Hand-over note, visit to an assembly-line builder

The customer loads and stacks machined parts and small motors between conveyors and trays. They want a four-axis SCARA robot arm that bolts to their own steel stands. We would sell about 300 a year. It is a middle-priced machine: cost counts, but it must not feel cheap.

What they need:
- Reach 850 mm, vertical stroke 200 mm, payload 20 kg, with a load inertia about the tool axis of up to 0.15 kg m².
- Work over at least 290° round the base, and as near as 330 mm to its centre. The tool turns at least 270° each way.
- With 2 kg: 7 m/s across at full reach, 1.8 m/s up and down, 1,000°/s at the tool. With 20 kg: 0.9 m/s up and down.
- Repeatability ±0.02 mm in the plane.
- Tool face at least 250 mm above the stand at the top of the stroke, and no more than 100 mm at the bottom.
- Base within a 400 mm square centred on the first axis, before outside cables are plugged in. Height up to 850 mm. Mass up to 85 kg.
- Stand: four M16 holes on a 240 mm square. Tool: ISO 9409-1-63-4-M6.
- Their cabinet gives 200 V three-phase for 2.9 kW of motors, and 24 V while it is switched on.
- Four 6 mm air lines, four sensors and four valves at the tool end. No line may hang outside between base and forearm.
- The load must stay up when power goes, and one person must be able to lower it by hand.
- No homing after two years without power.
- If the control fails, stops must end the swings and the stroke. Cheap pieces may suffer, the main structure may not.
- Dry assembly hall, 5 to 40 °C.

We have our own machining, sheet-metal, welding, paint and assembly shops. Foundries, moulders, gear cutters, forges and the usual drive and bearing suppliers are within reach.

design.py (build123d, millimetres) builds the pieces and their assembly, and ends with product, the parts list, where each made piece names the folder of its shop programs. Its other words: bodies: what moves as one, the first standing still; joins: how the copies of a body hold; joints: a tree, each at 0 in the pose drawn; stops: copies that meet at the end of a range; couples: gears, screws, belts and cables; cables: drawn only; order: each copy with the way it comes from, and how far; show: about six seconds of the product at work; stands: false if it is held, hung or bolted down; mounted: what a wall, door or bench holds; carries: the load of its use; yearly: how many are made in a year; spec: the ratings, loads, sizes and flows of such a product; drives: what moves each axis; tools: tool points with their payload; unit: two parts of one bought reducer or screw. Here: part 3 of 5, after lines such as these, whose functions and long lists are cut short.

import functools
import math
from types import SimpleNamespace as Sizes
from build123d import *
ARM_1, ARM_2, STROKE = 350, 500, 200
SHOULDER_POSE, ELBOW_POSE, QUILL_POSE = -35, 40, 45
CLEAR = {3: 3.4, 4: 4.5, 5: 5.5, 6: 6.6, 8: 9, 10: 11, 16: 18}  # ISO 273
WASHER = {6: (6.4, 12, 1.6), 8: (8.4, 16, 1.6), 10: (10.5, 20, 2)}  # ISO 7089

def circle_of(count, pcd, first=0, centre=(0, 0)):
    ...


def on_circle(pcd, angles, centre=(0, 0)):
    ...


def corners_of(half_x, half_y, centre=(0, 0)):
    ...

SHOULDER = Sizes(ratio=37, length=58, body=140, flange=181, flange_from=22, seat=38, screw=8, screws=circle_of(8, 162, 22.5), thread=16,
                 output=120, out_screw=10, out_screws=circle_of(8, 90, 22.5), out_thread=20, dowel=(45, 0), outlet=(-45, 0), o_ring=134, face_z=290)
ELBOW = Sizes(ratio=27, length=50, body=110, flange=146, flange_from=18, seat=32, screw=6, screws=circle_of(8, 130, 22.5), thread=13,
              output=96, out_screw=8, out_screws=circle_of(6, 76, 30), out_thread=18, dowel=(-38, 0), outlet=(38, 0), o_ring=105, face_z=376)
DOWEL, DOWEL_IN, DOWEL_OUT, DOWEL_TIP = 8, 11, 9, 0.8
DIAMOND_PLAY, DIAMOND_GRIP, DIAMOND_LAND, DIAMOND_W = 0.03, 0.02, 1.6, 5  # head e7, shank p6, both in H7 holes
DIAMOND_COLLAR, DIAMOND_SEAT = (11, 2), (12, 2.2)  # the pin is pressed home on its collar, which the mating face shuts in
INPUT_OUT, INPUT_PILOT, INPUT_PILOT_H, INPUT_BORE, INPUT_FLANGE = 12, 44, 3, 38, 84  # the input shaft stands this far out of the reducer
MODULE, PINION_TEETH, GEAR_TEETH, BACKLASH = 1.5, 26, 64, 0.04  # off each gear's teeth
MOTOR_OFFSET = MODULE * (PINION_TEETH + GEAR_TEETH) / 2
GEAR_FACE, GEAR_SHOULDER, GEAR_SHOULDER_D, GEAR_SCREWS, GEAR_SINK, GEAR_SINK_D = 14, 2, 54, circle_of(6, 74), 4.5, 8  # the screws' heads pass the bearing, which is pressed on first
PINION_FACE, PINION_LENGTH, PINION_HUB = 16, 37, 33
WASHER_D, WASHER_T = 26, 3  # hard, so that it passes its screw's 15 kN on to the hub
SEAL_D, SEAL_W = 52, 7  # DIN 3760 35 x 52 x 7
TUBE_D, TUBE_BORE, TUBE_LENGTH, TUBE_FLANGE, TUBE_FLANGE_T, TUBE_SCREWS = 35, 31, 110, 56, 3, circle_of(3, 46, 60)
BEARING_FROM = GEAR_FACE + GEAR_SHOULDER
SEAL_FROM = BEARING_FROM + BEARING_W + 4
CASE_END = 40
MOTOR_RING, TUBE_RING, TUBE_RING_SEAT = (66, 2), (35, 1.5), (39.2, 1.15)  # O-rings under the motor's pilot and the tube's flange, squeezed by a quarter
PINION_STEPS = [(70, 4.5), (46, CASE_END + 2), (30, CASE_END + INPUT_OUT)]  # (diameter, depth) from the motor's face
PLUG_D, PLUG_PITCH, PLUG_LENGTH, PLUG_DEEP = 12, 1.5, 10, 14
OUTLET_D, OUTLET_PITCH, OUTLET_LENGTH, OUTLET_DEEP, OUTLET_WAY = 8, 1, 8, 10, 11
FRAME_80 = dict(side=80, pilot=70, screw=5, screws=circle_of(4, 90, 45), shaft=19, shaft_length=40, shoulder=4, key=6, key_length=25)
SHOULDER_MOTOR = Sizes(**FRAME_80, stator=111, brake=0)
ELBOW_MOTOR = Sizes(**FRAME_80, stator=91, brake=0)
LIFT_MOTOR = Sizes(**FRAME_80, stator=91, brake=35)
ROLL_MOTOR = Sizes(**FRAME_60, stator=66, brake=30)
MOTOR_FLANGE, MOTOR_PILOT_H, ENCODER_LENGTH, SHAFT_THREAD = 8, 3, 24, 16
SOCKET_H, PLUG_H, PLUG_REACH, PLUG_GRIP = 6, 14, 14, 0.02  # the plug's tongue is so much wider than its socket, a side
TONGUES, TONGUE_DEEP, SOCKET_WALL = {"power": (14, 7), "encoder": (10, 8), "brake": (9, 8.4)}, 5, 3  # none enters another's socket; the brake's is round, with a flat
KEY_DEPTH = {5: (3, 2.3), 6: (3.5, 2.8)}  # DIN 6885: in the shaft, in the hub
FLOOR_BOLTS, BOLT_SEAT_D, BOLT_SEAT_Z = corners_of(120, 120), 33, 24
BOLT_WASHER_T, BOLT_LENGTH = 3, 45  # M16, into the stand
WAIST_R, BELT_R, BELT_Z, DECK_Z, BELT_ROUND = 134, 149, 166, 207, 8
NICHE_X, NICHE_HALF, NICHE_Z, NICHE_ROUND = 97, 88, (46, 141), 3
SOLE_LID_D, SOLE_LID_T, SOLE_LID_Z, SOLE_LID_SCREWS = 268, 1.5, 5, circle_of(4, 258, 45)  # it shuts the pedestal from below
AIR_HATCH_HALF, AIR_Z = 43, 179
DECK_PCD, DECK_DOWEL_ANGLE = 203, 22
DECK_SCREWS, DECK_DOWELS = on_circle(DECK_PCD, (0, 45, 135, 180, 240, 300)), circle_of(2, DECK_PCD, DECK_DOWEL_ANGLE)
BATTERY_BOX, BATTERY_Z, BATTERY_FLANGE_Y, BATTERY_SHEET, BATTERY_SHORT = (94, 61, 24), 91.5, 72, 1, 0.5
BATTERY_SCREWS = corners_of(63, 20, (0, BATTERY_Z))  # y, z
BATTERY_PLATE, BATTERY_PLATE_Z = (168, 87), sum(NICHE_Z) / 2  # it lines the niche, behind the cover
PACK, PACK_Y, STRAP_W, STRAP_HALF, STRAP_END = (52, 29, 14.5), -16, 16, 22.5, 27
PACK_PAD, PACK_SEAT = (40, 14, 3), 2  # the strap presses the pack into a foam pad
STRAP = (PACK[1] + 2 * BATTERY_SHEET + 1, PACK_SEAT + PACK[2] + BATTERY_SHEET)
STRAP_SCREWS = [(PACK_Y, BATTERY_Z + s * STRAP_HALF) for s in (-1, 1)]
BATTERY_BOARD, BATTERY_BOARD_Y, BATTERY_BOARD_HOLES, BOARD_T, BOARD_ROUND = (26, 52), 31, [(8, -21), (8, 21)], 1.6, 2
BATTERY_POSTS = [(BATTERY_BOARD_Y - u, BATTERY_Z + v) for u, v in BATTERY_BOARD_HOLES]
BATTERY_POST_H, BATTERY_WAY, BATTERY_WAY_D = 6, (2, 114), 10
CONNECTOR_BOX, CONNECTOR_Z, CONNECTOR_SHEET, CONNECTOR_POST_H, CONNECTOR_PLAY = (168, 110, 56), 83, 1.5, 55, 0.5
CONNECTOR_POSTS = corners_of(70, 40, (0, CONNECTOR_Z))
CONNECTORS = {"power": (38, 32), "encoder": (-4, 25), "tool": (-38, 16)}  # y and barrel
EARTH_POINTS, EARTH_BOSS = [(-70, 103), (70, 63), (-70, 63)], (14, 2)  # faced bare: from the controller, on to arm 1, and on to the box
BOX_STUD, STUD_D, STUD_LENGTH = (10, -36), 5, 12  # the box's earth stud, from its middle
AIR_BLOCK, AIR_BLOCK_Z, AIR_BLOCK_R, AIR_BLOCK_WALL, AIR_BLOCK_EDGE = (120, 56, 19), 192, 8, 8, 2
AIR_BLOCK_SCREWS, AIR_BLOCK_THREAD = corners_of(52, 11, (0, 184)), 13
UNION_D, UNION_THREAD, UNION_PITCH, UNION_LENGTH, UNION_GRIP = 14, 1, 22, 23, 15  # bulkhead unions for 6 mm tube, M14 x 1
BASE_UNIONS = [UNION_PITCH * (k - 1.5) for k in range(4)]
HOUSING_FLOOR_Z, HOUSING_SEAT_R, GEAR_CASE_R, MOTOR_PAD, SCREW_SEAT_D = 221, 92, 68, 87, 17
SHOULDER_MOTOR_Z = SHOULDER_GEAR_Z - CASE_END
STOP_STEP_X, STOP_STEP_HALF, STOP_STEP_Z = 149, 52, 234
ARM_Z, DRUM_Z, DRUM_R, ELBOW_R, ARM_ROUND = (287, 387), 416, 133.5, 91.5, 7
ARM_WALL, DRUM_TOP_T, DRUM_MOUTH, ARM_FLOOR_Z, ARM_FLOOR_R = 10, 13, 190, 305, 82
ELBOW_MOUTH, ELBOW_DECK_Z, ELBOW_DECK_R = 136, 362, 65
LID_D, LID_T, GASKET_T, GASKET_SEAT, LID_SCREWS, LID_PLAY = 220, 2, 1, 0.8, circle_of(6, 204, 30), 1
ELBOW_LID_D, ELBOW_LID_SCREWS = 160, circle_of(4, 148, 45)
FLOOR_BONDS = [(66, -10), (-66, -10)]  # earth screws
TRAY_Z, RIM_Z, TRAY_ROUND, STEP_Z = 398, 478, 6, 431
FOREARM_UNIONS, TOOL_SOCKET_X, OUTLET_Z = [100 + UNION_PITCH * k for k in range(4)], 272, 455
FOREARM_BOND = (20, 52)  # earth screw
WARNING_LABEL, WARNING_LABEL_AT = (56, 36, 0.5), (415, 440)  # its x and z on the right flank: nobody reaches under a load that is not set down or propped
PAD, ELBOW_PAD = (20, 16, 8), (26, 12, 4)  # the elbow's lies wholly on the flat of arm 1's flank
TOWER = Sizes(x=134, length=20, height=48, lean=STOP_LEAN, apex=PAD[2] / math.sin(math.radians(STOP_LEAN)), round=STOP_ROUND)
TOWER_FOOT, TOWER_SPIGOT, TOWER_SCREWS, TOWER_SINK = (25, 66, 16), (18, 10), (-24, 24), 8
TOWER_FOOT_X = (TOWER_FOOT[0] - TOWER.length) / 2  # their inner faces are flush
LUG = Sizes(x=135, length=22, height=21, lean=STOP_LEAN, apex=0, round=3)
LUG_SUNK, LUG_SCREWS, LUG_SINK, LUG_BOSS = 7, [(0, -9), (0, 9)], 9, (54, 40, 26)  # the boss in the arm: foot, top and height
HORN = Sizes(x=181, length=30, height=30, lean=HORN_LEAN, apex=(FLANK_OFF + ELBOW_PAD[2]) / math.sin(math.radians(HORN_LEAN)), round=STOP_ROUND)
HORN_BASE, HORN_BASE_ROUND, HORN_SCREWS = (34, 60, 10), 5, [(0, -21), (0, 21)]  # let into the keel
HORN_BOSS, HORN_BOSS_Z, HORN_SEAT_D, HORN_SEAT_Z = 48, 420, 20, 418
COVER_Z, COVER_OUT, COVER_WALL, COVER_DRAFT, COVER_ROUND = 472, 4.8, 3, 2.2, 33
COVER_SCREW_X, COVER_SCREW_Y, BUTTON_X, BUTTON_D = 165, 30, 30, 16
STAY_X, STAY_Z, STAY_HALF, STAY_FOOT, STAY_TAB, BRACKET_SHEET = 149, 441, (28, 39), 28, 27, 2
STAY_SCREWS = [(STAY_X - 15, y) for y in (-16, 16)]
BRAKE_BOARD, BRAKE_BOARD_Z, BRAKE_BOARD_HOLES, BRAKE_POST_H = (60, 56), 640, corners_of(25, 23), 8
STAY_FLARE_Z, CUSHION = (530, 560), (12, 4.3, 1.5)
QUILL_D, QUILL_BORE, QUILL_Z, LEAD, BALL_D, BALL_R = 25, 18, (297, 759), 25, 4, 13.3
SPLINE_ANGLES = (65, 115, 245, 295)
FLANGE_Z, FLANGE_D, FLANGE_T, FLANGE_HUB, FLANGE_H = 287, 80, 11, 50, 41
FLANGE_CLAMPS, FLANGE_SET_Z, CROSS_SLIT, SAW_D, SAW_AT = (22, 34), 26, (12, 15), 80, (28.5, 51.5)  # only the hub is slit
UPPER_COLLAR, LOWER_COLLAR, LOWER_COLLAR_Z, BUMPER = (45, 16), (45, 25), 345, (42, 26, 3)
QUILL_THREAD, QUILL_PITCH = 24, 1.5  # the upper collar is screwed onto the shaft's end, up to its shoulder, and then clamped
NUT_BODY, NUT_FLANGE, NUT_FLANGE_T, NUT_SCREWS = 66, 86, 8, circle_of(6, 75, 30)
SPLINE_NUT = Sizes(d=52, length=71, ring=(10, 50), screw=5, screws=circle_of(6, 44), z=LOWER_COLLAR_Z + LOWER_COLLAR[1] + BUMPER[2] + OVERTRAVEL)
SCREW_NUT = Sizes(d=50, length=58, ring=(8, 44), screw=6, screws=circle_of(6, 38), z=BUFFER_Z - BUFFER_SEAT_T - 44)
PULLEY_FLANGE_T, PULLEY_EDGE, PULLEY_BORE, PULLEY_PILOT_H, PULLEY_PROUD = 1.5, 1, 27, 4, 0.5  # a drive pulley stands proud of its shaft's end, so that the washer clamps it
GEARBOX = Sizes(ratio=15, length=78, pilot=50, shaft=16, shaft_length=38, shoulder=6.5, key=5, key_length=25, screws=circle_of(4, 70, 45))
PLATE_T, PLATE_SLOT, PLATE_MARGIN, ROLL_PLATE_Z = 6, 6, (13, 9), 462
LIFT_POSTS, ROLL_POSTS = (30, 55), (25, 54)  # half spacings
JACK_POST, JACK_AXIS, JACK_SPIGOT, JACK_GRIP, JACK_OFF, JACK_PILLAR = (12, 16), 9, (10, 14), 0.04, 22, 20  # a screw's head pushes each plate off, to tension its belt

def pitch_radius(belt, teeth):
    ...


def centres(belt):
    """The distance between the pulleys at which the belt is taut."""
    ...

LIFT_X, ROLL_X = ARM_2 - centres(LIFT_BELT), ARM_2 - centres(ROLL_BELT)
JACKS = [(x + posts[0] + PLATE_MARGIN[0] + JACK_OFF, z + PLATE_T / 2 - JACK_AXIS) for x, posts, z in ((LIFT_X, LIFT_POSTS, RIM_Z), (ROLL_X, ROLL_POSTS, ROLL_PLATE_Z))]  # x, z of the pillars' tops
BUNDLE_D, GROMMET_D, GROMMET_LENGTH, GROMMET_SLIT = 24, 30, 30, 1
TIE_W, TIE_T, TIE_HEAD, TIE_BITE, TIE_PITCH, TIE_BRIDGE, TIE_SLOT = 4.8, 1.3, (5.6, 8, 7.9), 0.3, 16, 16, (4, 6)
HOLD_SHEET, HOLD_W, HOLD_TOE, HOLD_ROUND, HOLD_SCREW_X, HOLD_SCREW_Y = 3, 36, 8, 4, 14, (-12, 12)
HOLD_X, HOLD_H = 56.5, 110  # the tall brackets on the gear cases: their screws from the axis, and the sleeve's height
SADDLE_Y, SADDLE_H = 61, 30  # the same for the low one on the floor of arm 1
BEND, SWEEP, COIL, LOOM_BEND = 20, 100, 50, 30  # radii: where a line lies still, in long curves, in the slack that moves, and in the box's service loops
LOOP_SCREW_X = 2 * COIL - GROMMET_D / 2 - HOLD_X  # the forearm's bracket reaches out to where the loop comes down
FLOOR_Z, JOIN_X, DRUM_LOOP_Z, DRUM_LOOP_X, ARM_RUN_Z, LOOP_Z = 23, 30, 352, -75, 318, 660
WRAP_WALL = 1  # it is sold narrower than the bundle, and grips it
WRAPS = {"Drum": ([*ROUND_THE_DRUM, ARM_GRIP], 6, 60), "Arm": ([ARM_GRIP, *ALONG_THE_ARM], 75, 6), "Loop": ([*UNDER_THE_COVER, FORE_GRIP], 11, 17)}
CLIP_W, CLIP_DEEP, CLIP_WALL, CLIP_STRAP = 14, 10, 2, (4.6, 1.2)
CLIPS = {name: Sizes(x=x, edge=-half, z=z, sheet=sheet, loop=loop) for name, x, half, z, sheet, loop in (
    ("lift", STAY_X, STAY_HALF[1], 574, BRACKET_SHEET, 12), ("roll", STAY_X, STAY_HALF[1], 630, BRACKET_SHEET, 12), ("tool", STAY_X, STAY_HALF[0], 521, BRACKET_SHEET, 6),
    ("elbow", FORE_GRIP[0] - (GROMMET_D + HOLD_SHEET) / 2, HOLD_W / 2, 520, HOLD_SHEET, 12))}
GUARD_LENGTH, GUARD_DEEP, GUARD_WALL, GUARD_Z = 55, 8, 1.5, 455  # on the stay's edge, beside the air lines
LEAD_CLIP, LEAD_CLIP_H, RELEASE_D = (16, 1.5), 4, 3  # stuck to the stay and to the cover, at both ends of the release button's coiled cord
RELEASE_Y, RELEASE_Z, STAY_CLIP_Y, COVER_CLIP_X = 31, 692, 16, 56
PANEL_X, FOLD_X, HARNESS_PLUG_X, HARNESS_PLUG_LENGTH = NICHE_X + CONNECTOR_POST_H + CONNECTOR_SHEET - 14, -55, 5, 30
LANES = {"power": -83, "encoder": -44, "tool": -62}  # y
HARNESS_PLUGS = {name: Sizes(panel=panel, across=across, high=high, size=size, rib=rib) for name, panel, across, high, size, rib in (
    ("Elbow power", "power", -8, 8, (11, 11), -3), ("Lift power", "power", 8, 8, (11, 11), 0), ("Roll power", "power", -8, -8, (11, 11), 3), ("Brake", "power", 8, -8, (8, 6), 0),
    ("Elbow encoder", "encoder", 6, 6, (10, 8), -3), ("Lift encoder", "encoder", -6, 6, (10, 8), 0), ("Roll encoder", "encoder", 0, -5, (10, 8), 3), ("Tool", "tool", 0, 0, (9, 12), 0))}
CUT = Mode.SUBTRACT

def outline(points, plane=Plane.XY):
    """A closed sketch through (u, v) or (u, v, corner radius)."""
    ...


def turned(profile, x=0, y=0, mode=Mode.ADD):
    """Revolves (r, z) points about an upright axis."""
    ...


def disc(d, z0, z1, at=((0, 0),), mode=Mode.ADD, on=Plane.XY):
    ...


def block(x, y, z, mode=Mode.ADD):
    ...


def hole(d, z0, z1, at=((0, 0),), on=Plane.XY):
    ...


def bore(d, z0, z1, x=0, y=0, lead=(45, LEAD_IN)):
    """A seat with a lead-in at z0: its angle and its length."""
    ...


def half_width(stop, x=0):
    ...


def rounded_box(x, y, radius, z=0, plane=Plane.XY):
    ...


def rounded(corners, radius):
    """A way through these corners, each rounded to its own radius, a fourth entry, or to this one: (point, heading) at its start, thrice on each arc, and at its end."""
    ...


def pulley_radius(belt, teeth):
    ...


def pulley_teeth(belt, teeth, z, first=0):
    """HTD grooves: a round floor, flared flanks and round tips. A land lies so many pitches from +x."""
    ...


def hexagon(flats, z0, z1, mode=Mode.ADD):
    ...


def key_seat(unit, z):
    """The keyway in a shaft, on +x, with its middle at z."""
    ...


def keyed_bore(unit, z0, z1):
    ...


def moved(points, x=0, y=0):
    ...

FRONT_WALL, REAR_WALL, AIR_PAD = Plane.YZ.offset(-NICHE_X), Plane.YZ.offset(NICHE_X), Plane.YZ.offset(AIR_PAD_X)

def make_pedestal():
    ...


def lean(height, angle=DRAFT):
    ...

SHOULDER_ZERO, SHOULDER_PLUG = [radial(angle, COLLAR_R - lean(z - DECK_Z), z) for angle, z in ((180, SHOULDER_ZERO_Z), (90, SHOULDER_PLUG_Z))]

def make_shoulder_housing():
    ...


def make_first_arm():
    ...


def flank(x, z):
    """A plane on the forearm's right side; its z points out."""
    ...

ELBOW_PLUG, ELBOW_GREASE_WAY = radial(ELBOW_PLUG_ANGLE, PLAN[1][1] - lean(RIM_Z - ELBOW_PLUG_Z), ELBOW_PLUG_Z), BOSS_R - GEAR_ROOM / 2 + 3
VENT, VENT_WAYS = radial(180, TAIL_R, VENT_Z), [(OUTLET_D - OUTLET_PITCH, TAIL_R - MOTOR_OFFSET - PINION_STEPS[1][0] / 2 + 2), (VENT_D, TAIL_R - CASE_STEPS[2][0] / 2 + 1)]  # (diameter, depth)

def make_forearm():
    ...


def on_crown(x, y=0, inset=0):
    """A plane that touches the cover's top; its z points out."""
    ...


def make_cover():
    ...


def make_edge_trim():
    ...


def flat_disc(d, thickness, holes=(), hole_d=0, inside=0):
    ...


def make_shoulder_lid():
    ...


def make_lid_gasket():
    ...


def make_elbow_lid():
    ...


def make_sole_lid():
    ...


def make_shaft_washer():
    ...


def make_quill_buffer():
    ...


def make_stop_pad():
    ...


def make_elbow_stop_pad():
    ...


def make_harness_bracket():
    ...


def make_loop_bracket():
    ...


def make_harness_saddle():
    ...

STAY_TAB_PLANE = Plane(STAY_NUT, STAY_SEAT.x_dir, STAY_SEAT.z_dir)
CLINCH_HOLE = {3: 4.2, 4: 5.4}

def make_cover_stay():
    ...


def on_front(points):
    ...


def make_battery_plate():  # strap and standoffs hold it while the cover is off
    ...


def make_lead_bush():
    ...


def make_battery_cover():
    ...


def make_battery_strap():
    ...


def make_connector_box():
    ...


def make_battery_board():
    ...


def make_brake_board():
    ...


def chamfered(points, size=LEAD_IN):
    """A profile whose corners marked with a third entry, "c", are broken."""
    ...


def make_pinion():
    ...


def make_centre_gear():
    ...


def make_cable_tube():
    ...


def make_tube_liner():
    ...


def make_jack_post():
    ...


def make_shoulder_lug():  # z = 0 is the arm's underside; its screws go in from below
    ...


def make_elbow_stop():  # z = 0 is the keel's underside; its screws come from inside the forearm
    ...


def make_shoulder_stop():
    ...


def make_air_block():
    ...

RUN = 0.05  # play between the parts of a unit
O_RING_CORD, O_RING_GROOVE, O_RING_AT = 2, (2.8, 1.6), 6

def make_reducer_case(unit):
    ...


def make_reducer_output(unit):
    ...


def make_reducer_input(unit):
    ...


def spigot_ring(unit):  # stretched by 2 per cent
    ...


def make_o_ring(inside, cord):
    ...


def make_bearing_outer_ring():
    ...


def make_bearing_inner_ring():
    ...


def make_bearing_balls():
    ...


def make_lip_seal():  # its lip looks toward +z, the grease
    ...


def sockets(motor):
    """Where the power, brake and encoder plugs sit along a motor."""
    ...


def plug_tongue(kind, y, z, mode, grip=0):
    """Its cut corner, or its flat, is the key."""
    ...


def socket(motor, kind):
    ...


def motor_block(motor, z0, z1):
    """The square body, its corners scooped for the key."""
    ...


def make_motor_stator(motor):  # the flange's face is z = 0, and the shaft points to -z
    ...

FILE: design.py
def make_motor_rotor(motor):
    with BuildPart() as rotor:
        turned(chamfered([(0, -motor.shaft_length), (motor.shaft / 2 - 0.005, -motor.shaft_length, "c"), (motor.shaft / 2 - 0.005, -motor.shoulder), (0, -motor.shoulder)]))
        disc(motor.shaft + 6, -motor.shoulder, motor.stator - 1)
        disc(motor.side / 2, 16, motor.stator - 12)  # the magnets
        code = motor.stator + motor.brake + 8
        disc(10, motor.stator - 1, code)
        disc(28, code, code + 1)  # the encoder's disc
        if motor.brake:
            disc(motor.side * 0.6, motor.stator + 6, motor.stator + 10)  # the brake's disc
        key_seat(motor, key_z(motor))
        if motor.shaft == FRAME_80["shaft"]:
            hole(6, -motor.shaft_length, SHAFT_THREAD - motor.shaft_length)
    return rotor.part


def key_z(unit):
    return 3 + unit.key_length / 2 - unit.shaft_length


def make_motor_brake(motor):
    with BuildPart() as brake:
        motor_block(motor, motor.stator, motor.stator + motor.brake)
        socket(motor, "brake")
        hole(12, motor.stator, motor.stator + motor.brake)
        hole(motor.side * 0.6 + 2, motor.stator + 5.8, motor.stator + 10.2)
    return brake.part


def make_motor_encoder(motor):
    z, r = motor.stator + motor.brake, motor.side / 2 - 6
    with BuildPart() as encoder:
        turned([(0, z + 16), (17, z + 16), (17, z), (r, z), (r, z + ENCODER_LENGTH, 4), (0, z + ENCODER_LENGTH)])
        socket(motor, "encoder")
    return encoder.part


def make_motor_plug(kind):  # the cable leaves along +x
    half = TONGUES[kind][0] / 2 + SOCKET_WALL
    with BuildPart() as plug:
        extrude(rounded_box((-half, half), (0, PLUG_H), 2, -7), 14)
        plug_tongue(kind, 0, 0, Mode.ADD, PLUG_GRIP)
        disc(10, half, PLUG_REACH, [(PLUG_H / 2, 0)], on=Plane.YZ)
    return plug.part


def make_key(unit):  # DIN 6885 A
    with BuildPart() as key:
        with BuildSketch():
            SlotOverall(unit.key_length, unit.key)
        extrude(amount=unit.key)
        chamfer(key.faces().sort_by(Axis.Z)[0].edges() + key.faces().sort_by(Axis.Z)[-1].edges(), 0.3)
    return key.part


def key_place(unit):
    return Plane((unit.shaft / 2 - KEY_DEPTH[unit.key][0], 0, key_z(unit)), (0, 0, 1), (1, 0, 0)).location


def make_gearbox_case():  # the output flange's face is z = 0
    length, side = GEARBOX.length, ROLL_MOTOR.side
    with BuildPart() as case:
        disc(side - 2, 0, length)
        for z in (0, length - 12):
            extrude(rounded_box((-side / 2, side / 2), (-side / 2, side / 2), 6, z), 12)
        turned(chamfered([(0, -5), (GEARBOX.pilot / 2 - 0.01, -5, "c"), (GEARBOX.pilot / 2 - 0.01, 0), (0, 0)]))
        hole(5, 0, 12, GEARBOX.screws)
        hole(4, length - 12, length, ROLL_MOTOR.screws)
        hole(22 + 2 * RUN, -5, 10)
        hole(44 + 2 * RUN, 10 - RUN, 28 + RUN)
        hole(28 + 2 * RUN, 28, length)
        hole(34 + 2 * RUN, 40 - RUN, 48 + RUN)
        bore(ROLL_MOTOR.pilot, length, length - 4)
    return case.part


def make_gearbox_output():
    with BuildPart() as carrier:
        turned(chamfered([(0, -GEARBOX.shaft_length), (GEARBOX.shaft / 2 - 0.005, -GEARBOX.shaft_length, "c"), (GEARBOX.shaft / 2 - 0.005, -GEARBOX.shoulder), (11, -GEARBOX.shoulder),
                          (11, 10), (22, 10), (22, 28), (0, 28)]))
        hole(6, -GEARBOX.shaft_length, SHAFT_THREAD - GEARBOX.shaft_length)
        key_seat(GEARBOX, key_z(GEARBOX))
    return carrier.part


def make_gearbox_input():
    top = GEARBOX.length - ROLL_MOTOR.shoulder - 1
    with BuildPart() as sun:
        turned([(0, 28.5), (14, 28.5), (14, 40), (17, 40), (17, 48), (14, 48), (14, top), (0, top)])
        keyed_bore(ROLL_MOTOR, GEARBOX.length - ROLL_MOTOR.shaft_length - 1, top)
    return sun.part


def hub_end(unit):
    return -unit.shaft_length - PULLEY_PROUD


def make_drive_pulley(belt, unit, face_z):  # z = 0 is the unit's face; the hub is clamped between the shaft's shoulder and the washer on its end
    low, high = [belt.z - face_z + side * (belt.width / 2 + 1) for side in (-1, 1)]
    with BuildPart() as pulley:
        extrude(pulley_teeth(belt, belt.driver, low, belt.teeth % 2 / 2), high - low, dir=(0, 0, 1))
        for z in (low - PULLEY_FLANGE_T, high):
            disc(round(2 * pulley_radius(belt, belt.driver) + 5), z, z + PULLEY_FLANGE_T)
        disc(unit.shaft + 20, hub_end(unit), -unit.shoulder)
        keyed_bore(unit, hub_end(unit), -unit.shoulder)
    return pulley.part


def make_belt(belt):  # the driven pulley turns about the origin, the driver about a point on +x
    r1, r2, span = pitch_radius(belt, belt.driven), pitch_radius(belt, belt.driver), centres(belt)
    a = math.asin((r1 - r2) / span)
    run, wrap, length = span * math.cos(a), r2 * (math.pi - 2 * a), belt.teeth * belt.pitch

    def point(s, h):
        """s along the pitch line from the far side of the driven pulley, h outside it."""
        if not 0 <= s <= length / 2:
            x, y = point(-s if s < 0 else length - s, h)
            return x, -y
        s -= r1 * (math.pi / 2 + a)
        if s < 0:
            return (r1 + h) * math.sin(a + s / r1), (r1 + h) * math.cos(a + s / r1)
        if s < run:
            return (r1 + h) * math.sin(a) + s * math.cos(a), (r1 + h) * math.cos(a) - s * math.sin(a)
        return span + (r2 + h) * math.sin(a + (s - run) / r2), (r2 + h) * math.cos(a + (s - run) / r2)

    (high, radius), inside = belt.tooth, []
    root = radius + lean(high - radius, belt.groove[2])
    for k in range(belt.teeth):
        tooth = [point((k + 0.5) * belt.pitch + u, -belt.land - deep) for u, deep in ((-root, 0), (-radius, high - radius), (0, high), (radius, high - radius), (root, 0))]
        following = point(((k + 1) % belt.teeth + 0.5) * belt.pitch - root, -belt.land)
        inside += [Edge.make_line(*tooth[:2]), Edge.make_three_point_arc(*tooth[1:4]), Edge.make_line(*tooth[3:]), Edge.make_line(tooth[4], following)]
    leave = r1 * (math.pi / 2 + a)
    back = [point(s, belt.back) for s in (-leave, 0, leave, leave + run, leave + run + wrap / 2, -leave - run)]
    with BuildPart() as loop:
        with BuildLine() as edge:
            ThreePointArc(*back[:3])
            Line(back[2], back[3])
            ThreePointArc(*back[3:])
            Line(back[5], back[0])
        extrude(Pos(0, 0, -belt.width / 2) * Face(edge.wire(), [Wire(inside)]), belt.width, dir=(0, 0, 1))
    return loop.part


def make_quill_shaft():  # z = 0 is its lower end
    length, first = QUILL_Z[1] - QUILL_Z[0], LOWER_COLLAR_Z + LOWER_COLLAR[1] - QUILL_Z[0] - LEAD / 2
    shoulder, turn = length - UPPER_COLLAR[1], Helix(LEAD, LEAD / 2, BALL_R)
    with BuildPart() as groove:
        with BuildSketch(Plane.XZ):
            with Locations((BALL_R, 0)):
                Circle(BALL_D / 2 + 0.3)
        sweep(path=turn, is_frenet=True)
    with BuildPart() as shaft:
        turned(chamfered([(QUILL_BORE / 2, 0, "c"), (QUILL_D / 2, 0, "c"), (QUILL_D / 2, shoulder), (QUILL_THREAD / 2, shoulder), (QUILL_THREAD / 2, length, "c"), (QUILL_BORE / 2, length, "c")]))
        for k in range(int((shoulder - first - BALL_D) / (LEAD / 2))):
            add(Pos(0, 0, first + k * LEAD / 2) * Rot(0, 0, 180 * k + 10) * groove.part, mode=CUT)
        hole(BALL_D, 0, length, on_circle(2 * BALL_R, SPLINE_ANGLES))
        z = FLANGE_Z + FLANGE_SET_Z - QUILL_Z[0]
        block((-QUILL_D, 1 - QUILL_D / 2), (-10, 10), (z - 5, z + 5), CUT)  # the flat for the flange's set screw
    return shaft.part


def make_rotary_nut(nut):
    r, (z0, z1) = nut.d / 2 - 0.01, nut.ring
    with BuildPart() as inner:
        turned(chamfered([(QUILL_D / 2 + 0.02, 0, "c"), (r, 0, "c"), (r, z0 + 8), (r + 3, z0 + 8), (r + 3, z1 - 8), (r, z1 - 8), (r, nut.length, "c"), (QUILL_D / 2 + 0.02, nut.length, "c")]))
        if nut is SPLINE_NUT:
            disc(BALL_D - 0.04, 8, nut.length - 8, on_circle(2 * BALL_R, SPLINE_ANGLES))  # the ball rows
            hole(nut.screw, nut.length - 12, nut.length, nut.screws)
        else:
            hole(nut.screw, 0, 12, nut.screws)
    return inner.part


def make_nut_ring(nut):
    r, body, (z0, z1) = nut.d / 2 + RUN, NUT_BODY / 2 - 0.01, nut.ring
    with BuildPart() as ring:
        turned(chamfered([(r, z0), (body, z0, "c"), (body, z1 - NUT_FLANGE_T), (NUT_FLANGE / 2, z1 - NUT_FLANGE_T, "c"), (NUT_FLANGE / 2, z1, "c"), (r, z1),
                          (r, z1 - 8 + RUN), (r + 3, z1 - 8 + RUN), (r + 3, z0 + 8 - RUN), (r, z0 + 8 - RUN)]))
        hole(CLEAR[5], z1 - NUT_FLANGE_T, z1, NUT_SCREWS)
    return ring.part


def make_grommet():  # the bundle runs along z, and the bracket lies on +x
    with BuildPart() as sleeve:
        turned([(r, z, 1) for r, z in ((BUNDLE_D / 2, -GROMMET_LENGTH / 2), (GROMMET_D / 2, -GROMMET_LENGTH / 2), (GROMMET_D / 2, GROMMET_LENGTH / 2), (BUNDLE_D / 2, GROMMET_LENGTH / 2))])
        block((-GROMMET_D, 0), (-GROMMET_SLIT / 2, GROMMET_SLIT / 2), (-GROMMET_LENGTH, GROMMET_LENGTH), CUT)
    return sleeve.part


def make_cable_tie():  # round the sleeve and the bracket's bridge
    r, back, half = GROMMET_D / 2 - TIE_BITE, GROMMET_D / 2 + HOLD_SHEET, TIE_BRIDGE / 2
    touch = math.degrees(math.atan2(half, back) + math.acos(r / math.hypot(half, back)))
    with BuildSketch() as loop:
        with BuildLine():
            start, middle, end = on_circle(2 * r, (touch, 180, -touch))
            ThreePointArc(start, middle, end)
            Polyline(end, (back, -half), (back, half), start)
        make_face()
    with BuildPart() as tie:
        with BuildSketch():
            add(loop.sketch)
            offset(amount=TIE_T)
            add(loop.sketch, mode=CUT)
        extrude(amount=TIE_W / 2, both=True)
        extrude(rounded_box((-TIE_HEAD[1] / 2, TIE_HEAD[1] / 2), (-TIE_HEAD[2] / 2, TIE_HEAD[2] / 2), 1.5, -r - TIE_BITE, Plane.YZ), -TIE_HEAD[0])
    return tie.part


def make_spiral_wrap(corners, before, after):
    spots = [p for p, _ in rounded(corners, COIL)]
    with BuildLine() as way:
        for k in range(0, len(spots), 3):
            if (spots[k + 1] - spots[k]).length > 0.001:
                Line(*spots[k:k + 2])
            if k + 2 < len(spots):
                ThreePointArc(*spots[k + 1:k + 4])
    whole = way.wire()
    path = whole.trim(before / whole.length, 1 - after / whole.length)
    with BuildPart() as wrap:
        with BuildSketch(Plane(path @ 0, z_dir=path % 0)):
            Circle(BUNDLE_D / 2 + WRAP_WALL)
            Circle(BUNDLE_D / 2, mode=CUT)
        sweep(path=path)
    return wrap.part

def edge_channel(sheet, deep, wall, length):
    """It grips a sheet that lies in the plane x = 0, with its edge on the z axis and its body toward +y."""
    extrude(rounded_box((-sheet / 2 - wall, sheet / 2 + wall), (-wall, deep), wall / 2, -length / 2), length)
    block((-sheet / 2, sheet / 2), (0, deep), (-length, length), CUT)


def make_edge_guard():
    with BuildPart() as guard:
        edge_channel(BRACKET_SHEET, GUARD_DEEP, GUARD_WALL, GUARD_LENGTH)
    return guard.part


def clip_loop(clip):
    """The y of its tie's middle, from the sheet's edge."""
    return -CLIP_WALL - CLIP_STRAP[1] - clip.loop / 2


def make_edge_clip(clip):
    (width, thickness), y = CLIP_STRAP, clip_loop(clip)
    with BuildPart() as tie:
        edge_channel(clip.sheet, CLIP_DEEP, CLIP_WALL, CLIP_W)
        block((-width / 2, width / 2), (y, -CLIP_WALL), (-3, 3))  # the tie's head
        disc(clip.loop + 2 * thickness, -width / 2, width / 2, [(y, 0)], on=Plane.YZ)
        hole(clip.loop, -width, width, [(y, 0)], Plane.YZ)
    return tie.part


def make_lead_clip():  # the lead runs along x
    side, thickness = LEAD_CLIP
    with BuildPart() as clip:
        extrude(rounded_box((-side / 2, side / 2), (-side / 2, side / 2), 2), thickness)
        extrude(rounded_box((-3, 3), (0, LEAD_CLIP_H + 3), 1, -side / 4, Plane.YZ), side / 2)
        hole(RELEASE_D, -side, side, [(0, LEAD_CLIP_H)], Plane.YZ)
    return clip.part


def make_harness_plug(coupling):  # plug and socket, mated; the lead runs along x
    length, (y, z) = HARNESS_PLUG_LENGTH, [side / 2 for side in coupling.size]
    with BuildPart() as plug:
        extrude(rounded_box((-y, y), (-z, z), 1, plane=Plane.YZ), 0.6 * length)
        extrude(rounded_box((1 - y, y - 1), (1 - z, z - 1), 0.5, plane=Plane.YZ), length)
        block((0.6 * length, 0.9 * length), (-1.5, 1.5), (0, z))  # the latch
        block((0.6 * length, length), (coupling.rib - 0.5, coupling.rib + 0.5), (-z, 0))  # the coding rib
    return plug.part


def make_union():  # the panel's face is z = 0
    with BuildPart() as union:
        hexagon(17, 0, 7)
        disc(UNION_D, 3 - UNION_LENGTH, 0)
        disc(11.5, -UNION_LENGTH, 10)  # the release rings
        hole(6, -UNION_LENGTH, 10)
    return union.part


def make_receptacle(barrel):  # the panel's face is z = 0
    with BuildPart() as body:
        hexagon(barrel + 4, 0, 4)
        disc(barrel, -14, 0)
        disc(barrel - 2, 4, 18)
        hole(barrel - 6, 7, 18)
        block((-1, 1), (barrel / 2 - 4.2, barrel / 2 - 2), (7, 17))  # the key
        disc(barrel / 16, 7, 15, circle_of(barrel // 3, barrel / 2, 10) + [(0, 0)])
    return body.part


def make_panel_nut(thread, flats, height):
    with BuildPart() as nut:
        hexagon(flats, -height, 0)
        hole(thread, -height, 0)
    return nut.part


def make_button_body():  # the panel's face is z = 0
    with BuildPart() as body:
        turned(chamfered([(0, -26), (7, -26), (7, -15), (BUTTON_D / 2, -15), (BUTTON_D / 2, 0), (9, 0), (9, 2, "c"), (6.1, 2), (6.1, -3.1), (0, -3.1)], 0.8))
        for x in (-4, 4):
            block((x - 0.25, x + 0.25), (-1.4, 1.4), (-33, -26))
    return body.part


def make_button_cap():
    with BuildPart() as cap:
        turned([(0, -0.5), (6, -0.5), (6, 2.3, 0.3), (0, 2.3)])
    return cap.part


def make_battery_pack():
    with BuildPart() as pack:
        with BuildSketch(Plane.YZ.offset(-PACK[0] / 2)):
            with Locations((0, PACK[2] / 2)):
                SlotOverall(PACK[1], PACK[2])
        extrude(amount=PACK[0])
    return pack.part


def make_warning_label():
    width, height, thickness = WARNING_LABEL
    with BuildPart() as label:
        extrude(rounded_box((-width / 2, width / 2), (-height / 2, height / 2), 3), thickness)
    return label.part


def make_battery_pad():
    with BuildPart() as pad:
        with BuildSketch():
            Rectangle(*PACK_PAD[:2])
        extrude(amount=PACK_PAD[2])
    return pad.part


TERMINAL_T, SPRING_WASHER_T = 0.8, 1.2


def make_ring_terminal():
    with BuildPart() as lug:
        disc(10, 0, TERMINAL_T)
        block((0, 9), (-2.2, 2.2), (0, TERMINAL_T))
        disc(4.6, 8, 17, [(0, 2.3)], on=Plane.YZ)
        hole(5.3, 0, TERMINAL_T)
    return lug.part


def make_spring_washer():  # DIN 127 B, pressed flat
    with BuildPart() as washer:
        disc(9.2, 0, SPRING_WASHER_T)
        hole(5.1, 0, SPRING_WASHER_T)
        block((0, 5), (-0.15, 0.15), (0, SPRING_WASHER_T), CUT)
    return washer.part


# ================================================================ standard fasteners
JACK_SCREW, JACK_NUT, EARTH_NUT = (6, 25, 10, 4), (6, 10, 5.2), (5, 8, 4.7)  # ISO 4017 and ISO 4032
CAP = {3: (5.5, 3, 2.5), 4: (7, 4, 3), 5: (8.5, 5, 4), 6: (10, 6, 5), 8: (13, 8, 6), 10: (16, 10, 8), 16: (24, 9, 12)}  # head diameter, height, key
DOME = {3: (5.7, 1.65, 2), 4: (7.6, 2.2, 2.5), 5: (9.5, 2.75, 3)}


@functools.cache
def make_screw(kind, d, length):
    head, high, key = (DOME if kind == "ISO7380" else CAP)[d]
    crown = [(head / 2, 0.3), (0.42 * head, 0.6 * high), (0.62 * key, high)] if kind == "ISO7380" else [(head / 2, high, head / 10)]
    with BuildPart() as screw:
        turned([(0, -length), (0.42 * d, -length), (d / 2, 0.08 * d - length), (d / 2, 0), (head / 2, 0), *crown, (0, high)])
        hexagon(key, 0.42 * high, high, CUT)
    return screw.part


def make_set_screw(d, length, key):
    with BuildPart() as screw:
        turned([(0, -length), (0.4 * d, -length), (d / 2, 0.1 * d - length), (d / 2, 0), (0, 0)])
        hexagon(key, -0.4 * length, 0, CUT)
    return screw.part


def make_hexagon_screw(d, length, flats, high):
    with BuildPart() as screw:
        hexagon(flats, 0, high)
        turned([(0, -length), (0.4 * d, -length), (d / 2, 0.1 * d - length), (d / 2, 0), (0, 0)])
    return screw.part


def make_nut(d, flats, high):
    with BuildPart() as nut:
        hexagon(flats, 0, high)
        hole(d, 0, high)
    return nut.part


def make_washer(d):
    inside, outside, thickness = WASHER[d]
    return flat_disc(outside, thickness, inside=inside)


def make_dowel():
    with BuildPart() as dowel:
        turned(chamfered([(0, 0), (DOWEL / 2, 0, "c"), (DOWEL / 2, DOWEL_IN + DOWEL_OUT, "c"), (0, DOWEL_IN + DOWEL_OUT)], DOWEL_TIP))
    return dowel.part


def make_diamond_pin():  # its collar and round shank lie under z = 0, and its head gives way along x
    r, head, collar = (DOWEL + DIAMOND_GRIP) / 2, (DOWEL - DIAMOND_PLAY) / 2, DIAMOND_COLLAR[0] / 2
    seat, top = -DIAMOND_SEAT[1], DIAMOND_COLLAR[1] - DIAMOND_SEAT[1]
    with BuildPart() as pin:
        turned(chamfered([(0, top - DOWEL_IN), (r, top - DOWEL_IN, "c"), (r, seat), (collar, seat), (collar, top), (head, top), (head, DOWEL_OUT, "c"), (0, DOWEL_OUT)], DOWEL_TIP))
        for side in (-1, 1):
            relief = [(DIAMOND_W / 2, 0), (DIAMOND_LAND / 2, r), (DOWEL, r), (DOWEL, -r), (DIAMOND_LAND / 2, -r)]
            extrude(outline([(side * x, y) for x, y in relief], Plane.XY.offset(top)), DOWEL_OUT - top, dir=(0, 0, 1), mode=CUT)
    return pin.part


def make_standoff(d, flats, height, stud):
    with BuildPart() as post:
        hexagon(flats, 0, height)
        disc(d, -stud, 0)
        hole(d, max(height - 2.5 * d, 1), height)
    return post.part


def make_clinch_nut():
    with BuildPart() as nut:
        disc(7.9, 0, 2)
        disc(CLINCH_HOLE[4], -0.9, 0)
        hole(4, -0.9, 2)
    return nut.part


# ================================================================ places
FLIP = Rot(180, 0, 0)
BASE = Pos(0, 0, BOLT_LENGTH - BOLT_WASHER_T - BOLT_SEAT_Z)  # the top of the stand: the four bolts go so deep into it
ARM = BASE * Rot(0, 0, 180 + SHOULDER_POSE)
FORE = ARM * Pos(ARM_1, 0) * Rot(0, 0, ELBOW_POSE)
NOSE = FORE * Pos(ARM_2, 0)
QUILL = NOSE * Rot(0, 0, QUILL_POSE)


def joint_places(unit, case, output, motor_turn):
    """The frames of one geared joint; z runs from the reducer's output toward the motor."""
    gear = case * Pos(0, 0, unit.length + INPUT_OUT)
    face = gear * Pos(MOTOR_OFFSET, 0, CASE_END)
    rotor = face * Rot(0, 0, 180 / PINION_TEETH)
    return Sizes(case=case, output=output, gear=gear, motor=face * Rot(0, 0, motor_turn), rotor=rotor, pinion=rotor * Pos(0, 0, -FRAME_80["shoulder"] - PINION_LENGTH))


J1 = joint_places(SHOULDER, BASE * Pos(0, 0, SHOULDER.face_z) * Rot(0, 0, 90) * FLIP, ARM * Pos(0, 0, SHOULDER.face_z) * FLIP, 90)
J2 = joint_places(ELBOW, FORE * Pos(0, 0, ELBOW.face_z) * Rot(0, 0, 180), ARM * Pos(ARM_1, 0, ELBOW.face_z), 180)
LIFT_PLATE, ROLL_PLATE = FORE * Pos(LIFT_X, 0, RIM_Z), FORE * Pos(ROLL_X, 0, ROLL_PLATE_Z)
LIFT_DRIVE, ROLL_GEARBOX = [plate * Pos(0, 0, PLATE_T) * Rot(0, 0, 180) for plate in (LIFT_PLATE, ROLL_PLATE)]
ROLL_DRIVE = ROLL_GEARBOX * Pos(0, 0, GEARBOX.length)
SHAFT_ENDS = [J1.pinion, J2.pinion, LIFT_DRIVE * Pos(0, 0, hub_end(LIFT_MOTOR)), ROLL_GEARBOX * Pos(0, 0, hub_end(GEARBOX))]
JACK_SEATS = [FORE * Pos(x, 0, z) for x, z in JACKS]
JACK_AXES = [seat * Pos(0, 0, JACK_AXIS) * Rot(0, -90, 0) for seat in JACK_SEATS]  # z points at the plate
SPLINE_TOP, SCREW_FOOT = QUILL * Pos(0, 0, SPLINE_NUT.z + SPLINE_NUT.length), NOSE * Pos(0, 0, SCREW_NUT.z)
TOOL, LOW_COLLAR, TOP_COLLAR = QUILL * Pos(0, 0, FLANGE_Z), QUILL * Pos(0, 0, LOWER_COLLAR_Z) * Rot(0, 0, 180), QUILL * Pos(0, 0, QUILL_Z[1] - UPPER_COLLAR[1]) * Rot(0, 0, 180)
HOLDS = [BASE * Pos(HOLD_SCREW_X - HOLD_X, 0, SHOULDER_MOTOR_Z) * Rot(0, 180, 0), ARM * Pos(0, SADDLE_Y + HOLD_SCREW_X, ARM_FLOOR_Z) * Rot(0, 0, -90),
         FORE * Pos(HOLD_X + LOOP_SCREW_X, 0, RIM_Z) * Rot(0, 0, 180)]
GRIPS = [hold * Pos(-GROMMET_D / 2, 0, height) * Rot(turn, 0, 0) for hold, height, turn in zip(HOLDS, (HOLD_H, SADDLE_H, HOLD_H), (0, 90, 0))]
STAY = FORE * Pos(STAY_X, 0, STAY_Z)
STAY_BACK = STAY * Plane((BRACKET_SHEET / 2, 0, BRAKE_BOARD_Z - STAY_Z), (0, -1, 0), (-1, 0, 0)).location
LEAD_CLIPS = [FORE * Plane((STAY_X - BRACKET_SHEET / 2, STAY_CLIP_Y, RELEASE_Z), (0, 1, 0), (-1, 0, 0)).location, FORE * on_crown(COVER_CLIP_X, RELEASE_Y).offset(-COVER_WALL).location * FLIP]
TAB_HOLES = [STAY * STAY_TAB_PLANE.location * Pos(0, y) for y in (-COVER_SCREW_Y, COVER_SCREW_Y)]
FRONT, REAR, AIR_SEAT = [BASE * plane.location for plane in (Plane((-NICHE_X - BATTERY_SHEET, 0, 0), (0, -1, 0), (-1, 0, 0)), REAR_WALL, AIR_PAD)]
PANEL = REAR * Pos(0, 0, CONNECTOR_POST_H + CONNECTOR_SHEET)
FIXED, SHOULDER_LUG, ELBOW_BLOCK = BASE * Pos(TOWER.x, 0, STOP_STEP_Z), ARM * Pos(LUG.x, 0, ARM_Z[0]), FORE * Pos(HORN.x, 0, TRAY_Z)
WALL_EARTHS = [REAR * Pos(y, z, EARTH_BOSS[1]) * Rot(0, 0, 180 if y > 0 else 0) for y, z in EARTH_POINTS]
EARTHS = [*WALL_EARTHS, *[ARM * Pos(x, y, ARM_FLOOR_Z) * Rot(0, 0, 90) for x, y in FLOOR_BONDS], FORE * Pos(*FOREARM_BOND, RIM_Z)]
BOX_EARTH = PANEL * Pos(BOX_STUD[0], CONNECTOR_Z + BOX_STUD[1], -CONNECTOR_SHEET) * Rot(0, 180, 0)
MOTORS = [(J1.motor, SHOULDER_MOTOR), (J2.motor, ELBOW_MOTOR), (LIFT_DRIVE, LIFT_MOTOR), (ROLL_DRIVE, ROLL_MOTOR)]


def plug_place(axis, kind):
    place, motor = MOTORS[axis - 1]
    return place * Pos(0, motor.side / 2 + SOCKET_H, getattr(sockets(motor), kind))


PLUGS = {kind: [plug_place(axis, kind) for axis in axes] for kind, axes in (("power", (1, 2, 3, 4)), ("encoder", (1, 2, 3, 4)), ("brake", (3, 4)))}
CLAMPS = [(TOP_COLLAR, UPPER_COLLAR[1] / 2), (LOW_COLLAR, LOWER_COLLAR[1] / 2), *((TOOL, z) for z in FLANGE_CLAMPS)]
INLETS = [BASE * SHOULDER_PLUG.location, FORE * ELBOW_PLUG.location]


def pad_places(place, stop, z):
    return [place * Pos(0, side * half_width(stop), z) * Rot(0, 0, side * stop.lean) * Rot(-90 * side, 0, 0) for side in (-1, 1)]


TOWER_PADS, HORN_PADS = pad_places(FIXED, TOWER, TOWER.height - PAD[1] / 2), pad_places(ELBOW_BLOCK, HORN, ELBOW_PAD[1] / 2 - HORN.height)


def on_floor(coupling):
    """The y and z of a harness plug; the fold has turned its lead's place over."""
    return LANES[coupling.panel] + coupling.across, FLOOR_Z - coupling.high


def harness_plug(name):
    return BASE * Pos(HARNESS_PLUG_X, *on_floor(HARNESS_PLUGS[name])) * make_harness_plug(HARNESS_PLUGS[name])


def clip_place(name):
    return FORE * Pos(CLIPS[name].x, CLIPS[name].edge, CLIPS[name].z)


def set_in(place, points, z, piece, turn=Location()):
    return [place * Pos(x, y, z) * turn * piece for x, y in points]


def cap(d, length):
    return make_screw("ISO4762", d, length)


def dome(d, length):
    return make_screw("ISO7380", d, length)


if __name__ == "__main__":
    both = (J1, J2)
    pinion, centre_gear, cable_tube, shaft_washer, lip_seal = make_pinion(), make_centre_gear(), make_cable_tube(), make_shaft_washer(), make_lip_seal()
    outer_ring, inner_ring, balls = make_bearing_outer_ring(), make_bearing_inner_ring(), make_bearing_balls()
    key_6, union, stop_pad, elbow_pad, buffer_ring = make_key(LIFT_MOTOR), make_union(), make_stop_pad(), make_elbow_stop_pad(), make_quill_buffer()
    motor_plugs, edge_clip, lead_clip = {kind: make_motor_plug(kind) for kind in TONGUES}, make_edge_clip(CLIPS["lift"]), make_lead_clip()
    grommet, tool_socket, diamond_pin, clinch_nut = make_grommet(), make_receptacle(CONNECTORS["tool"][1]), make_diamond_pin(), make_clinch_nut()
    grease_plug, outlet_plug, cushion = make_set_screw(PLUG_D, PLUG_LENGTH, 6), make_set_screw(OUTLET_D, OUTLET_LENGTH, 4), flat_disc(CUSHION[0], CUSHION[2], inside=CUSHION[1])
    washer_6, washer_8, liner, cable_tie = make_washer(6), make_washer(8), make_tube_liner(), make_cable_tie()
    jack_post, jack_screw, jack_nut = make_jack_post(), make_hexagon_screw(*JACK_SCREW), make_nut(*JACK_NUT)
    tube_ring, motor_ring, ring_terminal, spring_washer = make_o_ring(*TUBE_RING), make_o_ring(*MOTOR_RING), make_ring_terminal(), make_spring_washer()
    plate_posts = [(LIFT_PLATE, corners_of(*LIFT_POSTS)), (ROLL_PLATE, corners_of(*ROLL_POSTS))]
    assembly = Compound(children=[
        BASE * make_pedestal(),  # Pedestal-1
        *set_in(BASE, FLOOR_BOLTS, BOLT_SEAT_Z, flat_disc(30, BOLT_WASHER_T, inside=17)),  # Floor washer
        *set_in(BASE, FLOOR_BOLTS, BOLT_SEAT_Z + BOLT_WASHER_T, make_screw("DIN7984", 16, BOLT_LENGTH)),  # Floor bolt
        BASE * Pos(0, 0, SOLE_LID_Z - SOLE_LID_T) * make_sole_lid(),  # Sole lid-1
        *set_in(BASE, SOLE_LID_SCREWS, SOLE_LID_Z - SOLE_LID_T, dome(4, 8), FLIP),  # Sole lid screw
        BASE * Pos(*DECK_DOWELS[0], DECK_Z - DOWEL_IN) * make_dowel(),  # Dowel-1
        BASE * Pos(*DECK_DOWELS[1], DECK_Z) * Rot(0, 0, DECK_DOWEL_ANGLE) * diamond_pin,  # Diamond pin-1
        BASE * make_shoulder_housing(),  # Shoulder housing-1
        *set_in(BASE, DECK_SCREWS, HOUSING_FLOOR_Z - 1, washer_8),  # Housing washer
        *set_in(BASE, DECK_SCREWS, HOUSING_FLOOR_Z - 1 + WASHER[8][2], cap(8, 30)),  # Housing screw
        *[place * Pos(0, 0, -1.5) * grease_plug for place in INLETS],  # Grease plug
        FIXED * make_shoulder_stop(),  # Shoulder stop-1
        *set_in(FIXED, [(TOWER_FOOT_X, y) for y in TOWER_SCREWS], TOWER_FOOT[2] - TOWER_SINK, cap(8, 25)),  # Stop screw
        *[place * stop_pad for place in TOWER_PADS],  # Stop pad
        # batteries
        FRONT * Pos(0, BATTERY_PLATE_Z, -BATTERY_SHEET) * make_battery_plate(),  # Battery plate-1
        BASE * FRONT_WALL.location * Pos(*BATTERY_WAY) * make_lead_bush(),  # Lead bush-1
        FRONT * Pos(0, BATTERY_Z, BATTERY_BOX[2]) * make_battery_cover(),  # Battery cover-1
        *set_in(FRONT, BATTERY_SCREWS, BATTERY_SHEET, dome(4, 8)),  # Battery cover screw
        FRONT * Pos(-PACK_Y, BATTERY_Z) * make_battery_pad(),  # Battery pad-1
        FRONT * Pos(-PACK_Y, BATTERY_Z, PACK_SEAT) * make_battery_pack(),  # Battery pack-1
        FRONT * Pos(-PACK_Y, BATTERY_Z, STRAP[1]) * make_battery_strap(),  # Battery strap-1
        *set_in(FRONT, on_front(STRAP_SCREWS), BATTERY_SHEET, dome(3, 8)),  # Strap screw
        *set_in(FRONT, on_front(BATTERY_POSTS), 0, make_standoff(3, 5.5, BATTERY_POST_H, 6)),  # Board standoff
        FRONT * Pos(-BATTERY_BOARD_Y, BATTERY_Z, BATTERY_POST_H) * make_battery_board(),  # Battery board-1
        *set_in(FRONT, on_front(BATTERY_POSTS), BATTERY_POST_H + BOARD_T, dome(3, 6)),  # Board screw
        # connectors
        *set_in(REAR, CONNECTOR_POSTS, 0, make_standoff(5, 8, CONNECTOR_POST_H, 8)),  # Box standoff
        PANEL * Pos(0, CONNECTOR_Z) * make_connector_box(),  # Connector box-1
        *set_in(PANEL, CONNECTOR_POSTS, 0, dome(5, 10)),  # Box screw
        PANEL * Pos(CONNECTORS["power"][0], CONNECTOR_Z) * make_receptacle(CONNECTORS["power"][1]),  # Power connector-1
        PANEL * Pos(CONNECTORS["power"][0], CONNECTOR_Z, -CONNECTOR_SHEET) * make_panel_nut(32, 36, 5),  # Power connector nut-1
        PANEL * Pos(CONNECTORS["encoder"][0], CONNECTOR_Z) * make_receptacle(CONNECTORS["encoder"][1]),  # Encoder connector-1
        PANEL * Pos(CONNECTORS["encoder"][0], CONNECTOR_Z, -CONNECTOR_SHEET) * make_panel_nut(25, 30, 5),  # Encoder connector nut-1
        PANEL * Pos(CONNECTORS["tool"][0], CONNECTOR_Z) * tool_socket,  # Tool connector-1
        PANEL * Pos(CONNECTORS["tool"][0], CONNECTOR_Z, -CONNECTOR_SHEET) * make_panel_nut(16, 19, 4),  # Tool connector nut-1
        harness_plug("Elbow power"),  # Elbow power harness plug-1
        harness_plug("Lift power"),  # Lift power harness plug-1
        harness_plug("Roll power"),  # Roll power harness plug-1
        harness_plug("Brake"),  # Brake harness plug-1
        harness_plug("Elbow encoder"),  # Elbow encoder harness plug-1
        harness_plug("Lift encoder"),  # Lift encoder harness plug-1
        harness_plug("Roll encoder"),  # Roll encoder harness plug-1
        harness_plug("Tool"),  # Tool harness plug-1
        *[place * ring_terminal for place in EARTHS + [BOX_EARTH]],  # Earth terminal
        *[place * Pos(0, 0, TERMINAL_T) * spring_washer for place in EARTHS + [BOX_EARTH]],  # Earth washer
        BOX_EARTH * Pos(0, 0, -CONNECTOR_SHEET) * flat_disc(STUD_D, STUD_LENGTH),  # Earth stud-1
        BOX_EARTH * Pos(0, 0, TERMINAL_T + SPRING_WASHER_T) * make_nut(*EARTH_NUT),  # Earth nut-1
        *[place * Pos(0, 0, TERMINAL_T + SPRING_WASHER_T) * cap(5, 10) for place in EARTHS],  # Earth screw
        AIR_SEAT * Pos(0, AIR_BLOCK_Z) * make_air_block(),  # Air block-1
        *set_in(AIR_SEAT, AIR_BLOCK_SCREWS, AIR_BLOCK[2], dome(5, 30)),  # Air block screw
        *set_in(AIR_SEAT, [(y, AIR_Z) for y in BASE_UNIONS], AIR_BLOCK[2], union),  # Air union
        # axes 1 and 2
        J1.case * make_reducer_case(SHOULDER),  # Shoulder reducer case-1
        J1.output * make_reducer_output(SHOULDER),  # Shoulder reducer output-1
        J1.case * make_reducer_input(SHOULDER),  # Shoulder reducer input-1
        J1.case * Pos(0, 0, SHOULDER.seat + O_RING_AT) * make_o_ring(*spigot_ring(SHOULDER)),  # Shoulder O-ring-1
        *set_in(J1.case, SHOULDER.screws, SHOULDER.flange_from, cap(8, 30), FLIP),  # Shoulder case screw
        *set_in(ARM, SHOULDER.out_screws, ARM_FLOOR_Z, make_washer(10)),  # Shoulder output washer
        *set_in(ARM, SHOULDER.out_screws, ARM_FLOOR_Z + WASHER[10][2], cap(10, 35)),  # Shoulder output screw
        J2.case * make_reducer_case(ELBOW),  # Elbow reducer case-1
        J2.output * make_reducer_output(ELBOW),  # Elbow reducer output-1
        J2.case * make_reducer_input(ELBOW),  # Elbow reducer input-1
        J2.case * Pos(0, 0, ELBOW.seat + O_RING_AT) * make_o_ring(*spigot_ring(ELBOW)),  # Elbow O-ring-1
        *set_in(J2.case, ELBOW.screws, ELBOW.flange_from, cap(6, 25), FLIP),  # Elbow case screw
        *set_in(ARM * Pos(ARM_1, 0), ELBOW.out_screws, ELBOW_DECK_Z, washer_8, FLIP),  # Elbow output washer
        *set_in(ARM * Pos(ARM_1, 0), ELBOW.out_screws, ELBOW_DECK_Z - WASHER[8][2], cap(8, 30), FLIP),  # Elbow output screw
        *[j.output * Pos(*unit.dowel) * diamond_pin for j, unit in zip(both, (SHOULDER, ELBOW))],  # Diamond pin
        *[j.output * Pos(*unit.outlet) * FLIP * outlet_plug for j, unit in zip(both, (SHOULDER, ELBOW))],  # Grease outlet plug
        FORE * VENT.location * Pos(0, 0, -0.5) * outlet_plug,  # Grease outlet plug-3
        *[j.gear * centre_gear for j in both],  # Centre gear
        *[screw for j in both for screw in set_in(j.gear, GEAR_SCREWS, GEAR_FACE - GEAR_SINK, cap(4, 16))],  # Gear screw
        *[j.gear * Pos(0, 0, BEARING_FROM) * outer_ring for j in both],  # Bearing outer ring
        *[j.gear * Pos(0, 0, BEARING_FROM) * inner_ring for j in both],  # Bearing inner ring
        *[j.gear * Pos(0, 0, BEARING_FROM) * balls for j in both],  # Bearing balls
        *[j.gear * Pos(0, 0, SEAL_FROM + SEAL_W) * FLIP * lip_seal for j in both],  # Lip seal
        *[j.output * cable_tube for j in both],  # Cable tube
        *[j.output * end * liner for j in both for end in (Pos(0, 0, -TUBE_FLANGE_T), Pos(0, 0, TUBE_LENGTH) * FLIP)],  # Tube liner
        *[j.output * Pos(0, 0, TUBE_RING_SEAT[1] / 2) * tube_ring for j in both],  # Tube O-ring
        *[j.motor * Pos(0, 0, -(MOTOR_PILOT_H + PINION_STEPS[0][1]) / 2) * motor_ring for j in both],  # Motor O-ring
        *[screw for j in both for screw in set_in(j.output, TUBE_SCREWS, -TUBE_FLANGE_T, cap(4, 10), FLIP)],  # Tube screw
        *[j.pinion * pinion for j in both],  # Pinion
        *[end * Pos(0, 0, -WASHER_T) * shaft_washer for end in SHAFT_ENDS],  # Shaft washer
        *[end * Pos(0, 0, -WASHER_T) * FLIP * cap(6, 16) for end in SHAFT_ENDS],  # Shaft screw
        *[shaft * key_place(LIFT_MOTOR) * key_6 for shaft in (J1.rotor, J2.rotor, LIFT_DRIVE)],  # Motor key
        *[screw for face in (J1.motor, J2.motor) for screw in set_in(face, FRAME_80["screws"], MOTOR_FLANGE, cap(5, 16))],  # Motor screw
        J1.motor * make_motor_stator(SHOULDER_MOTOR),  # Shoulder motor stator-1
        J1.rotor * make_motor_rotor(SHOULDER_MOTOR),  # Shoulder motor rotor-1
        J1.motor * make_motor_encoder(SHOULDER_MOTOR),  # Shoulder encoder-1
        J2.motor * make_motor_stator(ELBOW_MOTOR),  # Elbow motor stator-1
        J2.rotor * make_motor_rotor(ELBOW_MOTOR),  # Elbow motor rotor-1
        J2.motor * make_motor_encoder(ELBOW_MOTOR),  # Elbow encoder-1
        # harness
        *[place * motor_plugs["power"] for place in PLUGS["power"]],  # Motor power plug
        *[place * motor_plugs["encoder"] for place in PLUGS["encoder"]],  # Motor encoder plug
        *[place * motor_plugs["brake"] for place in PLUGS["brake"]],  # Motor brake plug
        HOLDS[0] * make_harness_bracket(),  # Harness bracket-1
        HOLDS[1] * make_harness_saddle(),  # Harness saddle-1
        HOLDS[2] * make_loop_bracket(),  # Loop bracket-1
        *[screw for place, x in zip(HOLDS, (HOLD_SCREW_X, HOLD_SCREW_X, LOOP_SCREW_X)) for screw in set_in(place, [(x, y) for y in HOLD_SCREW_Y], HOLD_SHEET, cap(5, 10))],  # Bracket screw
        *[place * grommet for place in GRIPS],  # Harness grommet

        *[place * Pos(0, 0, side * TIE_PITCH / 2) * cable_tie for place in GRIPS for side in (-1, 1)],  # Cable tie
        ARM * make_spiral_wrap(*WRAPS["Drum"]),  # Drum wrap-1
        ARM * make_spiral_wrap(*WRAPS["Arm"]),  # Arm wrap-1
        FORE * make_spiral_wrap(*WRAPS["Loop"]),  # Loop wrap-1
        *[clip_place(name) * edge_clip for name in ("lift", "roll")],  # Edge clip
        clip_place("tool") * make_edge_clip(CLIPS["tool"]),  # Small edge clip-1
        clip_place("elbow") * make_edge_clip(CLIPS["elbow"]),  # Bracket edge clip-1
        FORE * Pos(STAY_X, -STAY_HALF[0], GUARD_Z + GUARD_LENGTH / 2) * make_edge_guard(),  # Edge guard-1
        *[place * lead_clip for place in LEAD_CLIPS],  # Lead clip
        # arm 1
        ARM * make_first_arm(),  # First arm-1
        ARM * Pos(0, 0, DRUM_Z - LID_T - GASKET_SEAT) * make_lid_gasket(),  # Lid gasket-1
        ARM * Pos(0, 0, DRUM_Z - LID_T) * make_shoulder_lid(),  # Shoulder lid-1
        *set_in(ARM, LID_SCREWS, DRUM_Z, dome(4, 10)),  # Lid screw
        ARM * Pos(ARM_1, 0, ARM_Z[0]) * make_elbow_lid(),  # Elbow lid-1
        *set_in(ARM * Pos(ARM_1, 0), ELBOW_LID_SCREWS, ARM_Z[0], dome(4, 10), FLIP),  # Lid screw
        SHOULDER_LUG * make_shoulder_lug(),  # Shoulder lug-1
        *set_in(SHOULDER_LUG, LUG_SCREWS, LUG_SINK - LUG.height, cap(8, 35), FLIP),  # Lug screw
        # forearm
        FORE * make_forearm(),  # Forearm-1
        ELBOW_BLOCK * make_elbow_stop(),  # Elbow stop-1
        *set_in(FORE, moved(HORN_SCREWS, HORN.x), HORN_SEAT_Z, washer_8),  # Elbow stop washer
        *set_in(FORE, moved(HORN_SCREWS, HORN.x), HORN_SEAT_Z + WASHER[8][2], cap(8, 20)),  # Elbow stop screw
        *[place * elbow_pad for place in HORN_PADS],  # Elbow stop pad
        *[FORE * flank(x, OUTLET_Z).location * union for x in FOREARM_UNIONS],  # Air union
        FORE * flank(TOOL_SOCKET_X, OUTLET_Z).location * tool_socket,  # Tool connector-2
        FORE * flank(*WARNING_LABEL_AT).location * make_warning_label(),  # Warning label-1
        STAY * make_cover_stay(),  # Cover stay-1
        *set_in(FORE, STAY_SCREWS, STAY_Z + BRACKET_SHEET, cap(5, 10)),  # Stay screw
        *[place * Pos(0, 0, -BRACKET_SHEET / 2) * FLIP * clinch_nut for place in TAB_HOLES],  # Clinch nut
        *[place * Pos(0, 0, BRACKET_SHEET / 2) * cushion for place in TAB_HOLES],  # Cover cushion
        *set_in(STAY_BACK, BRAKE_BOARD_HOLES, 0, flat_disc(CLINCH_HOLE[3], BRAKE_POST_H, inside=3)),  # Clinch standoff
        STAY_BACK * Pos(0, 0, BRAKE_POST_H) * make_brake_board(),  # Brake board-1
        *set_in(STAY_BACK, BRAKE_BOARD_HOLES, BRAKE_POST_H + BOARD_T, dome(3, 6)),  # Board screw
        FORE * make_edge_trim(),  # Edge trim-1
        FORE * make_cover(),  # Cover-1
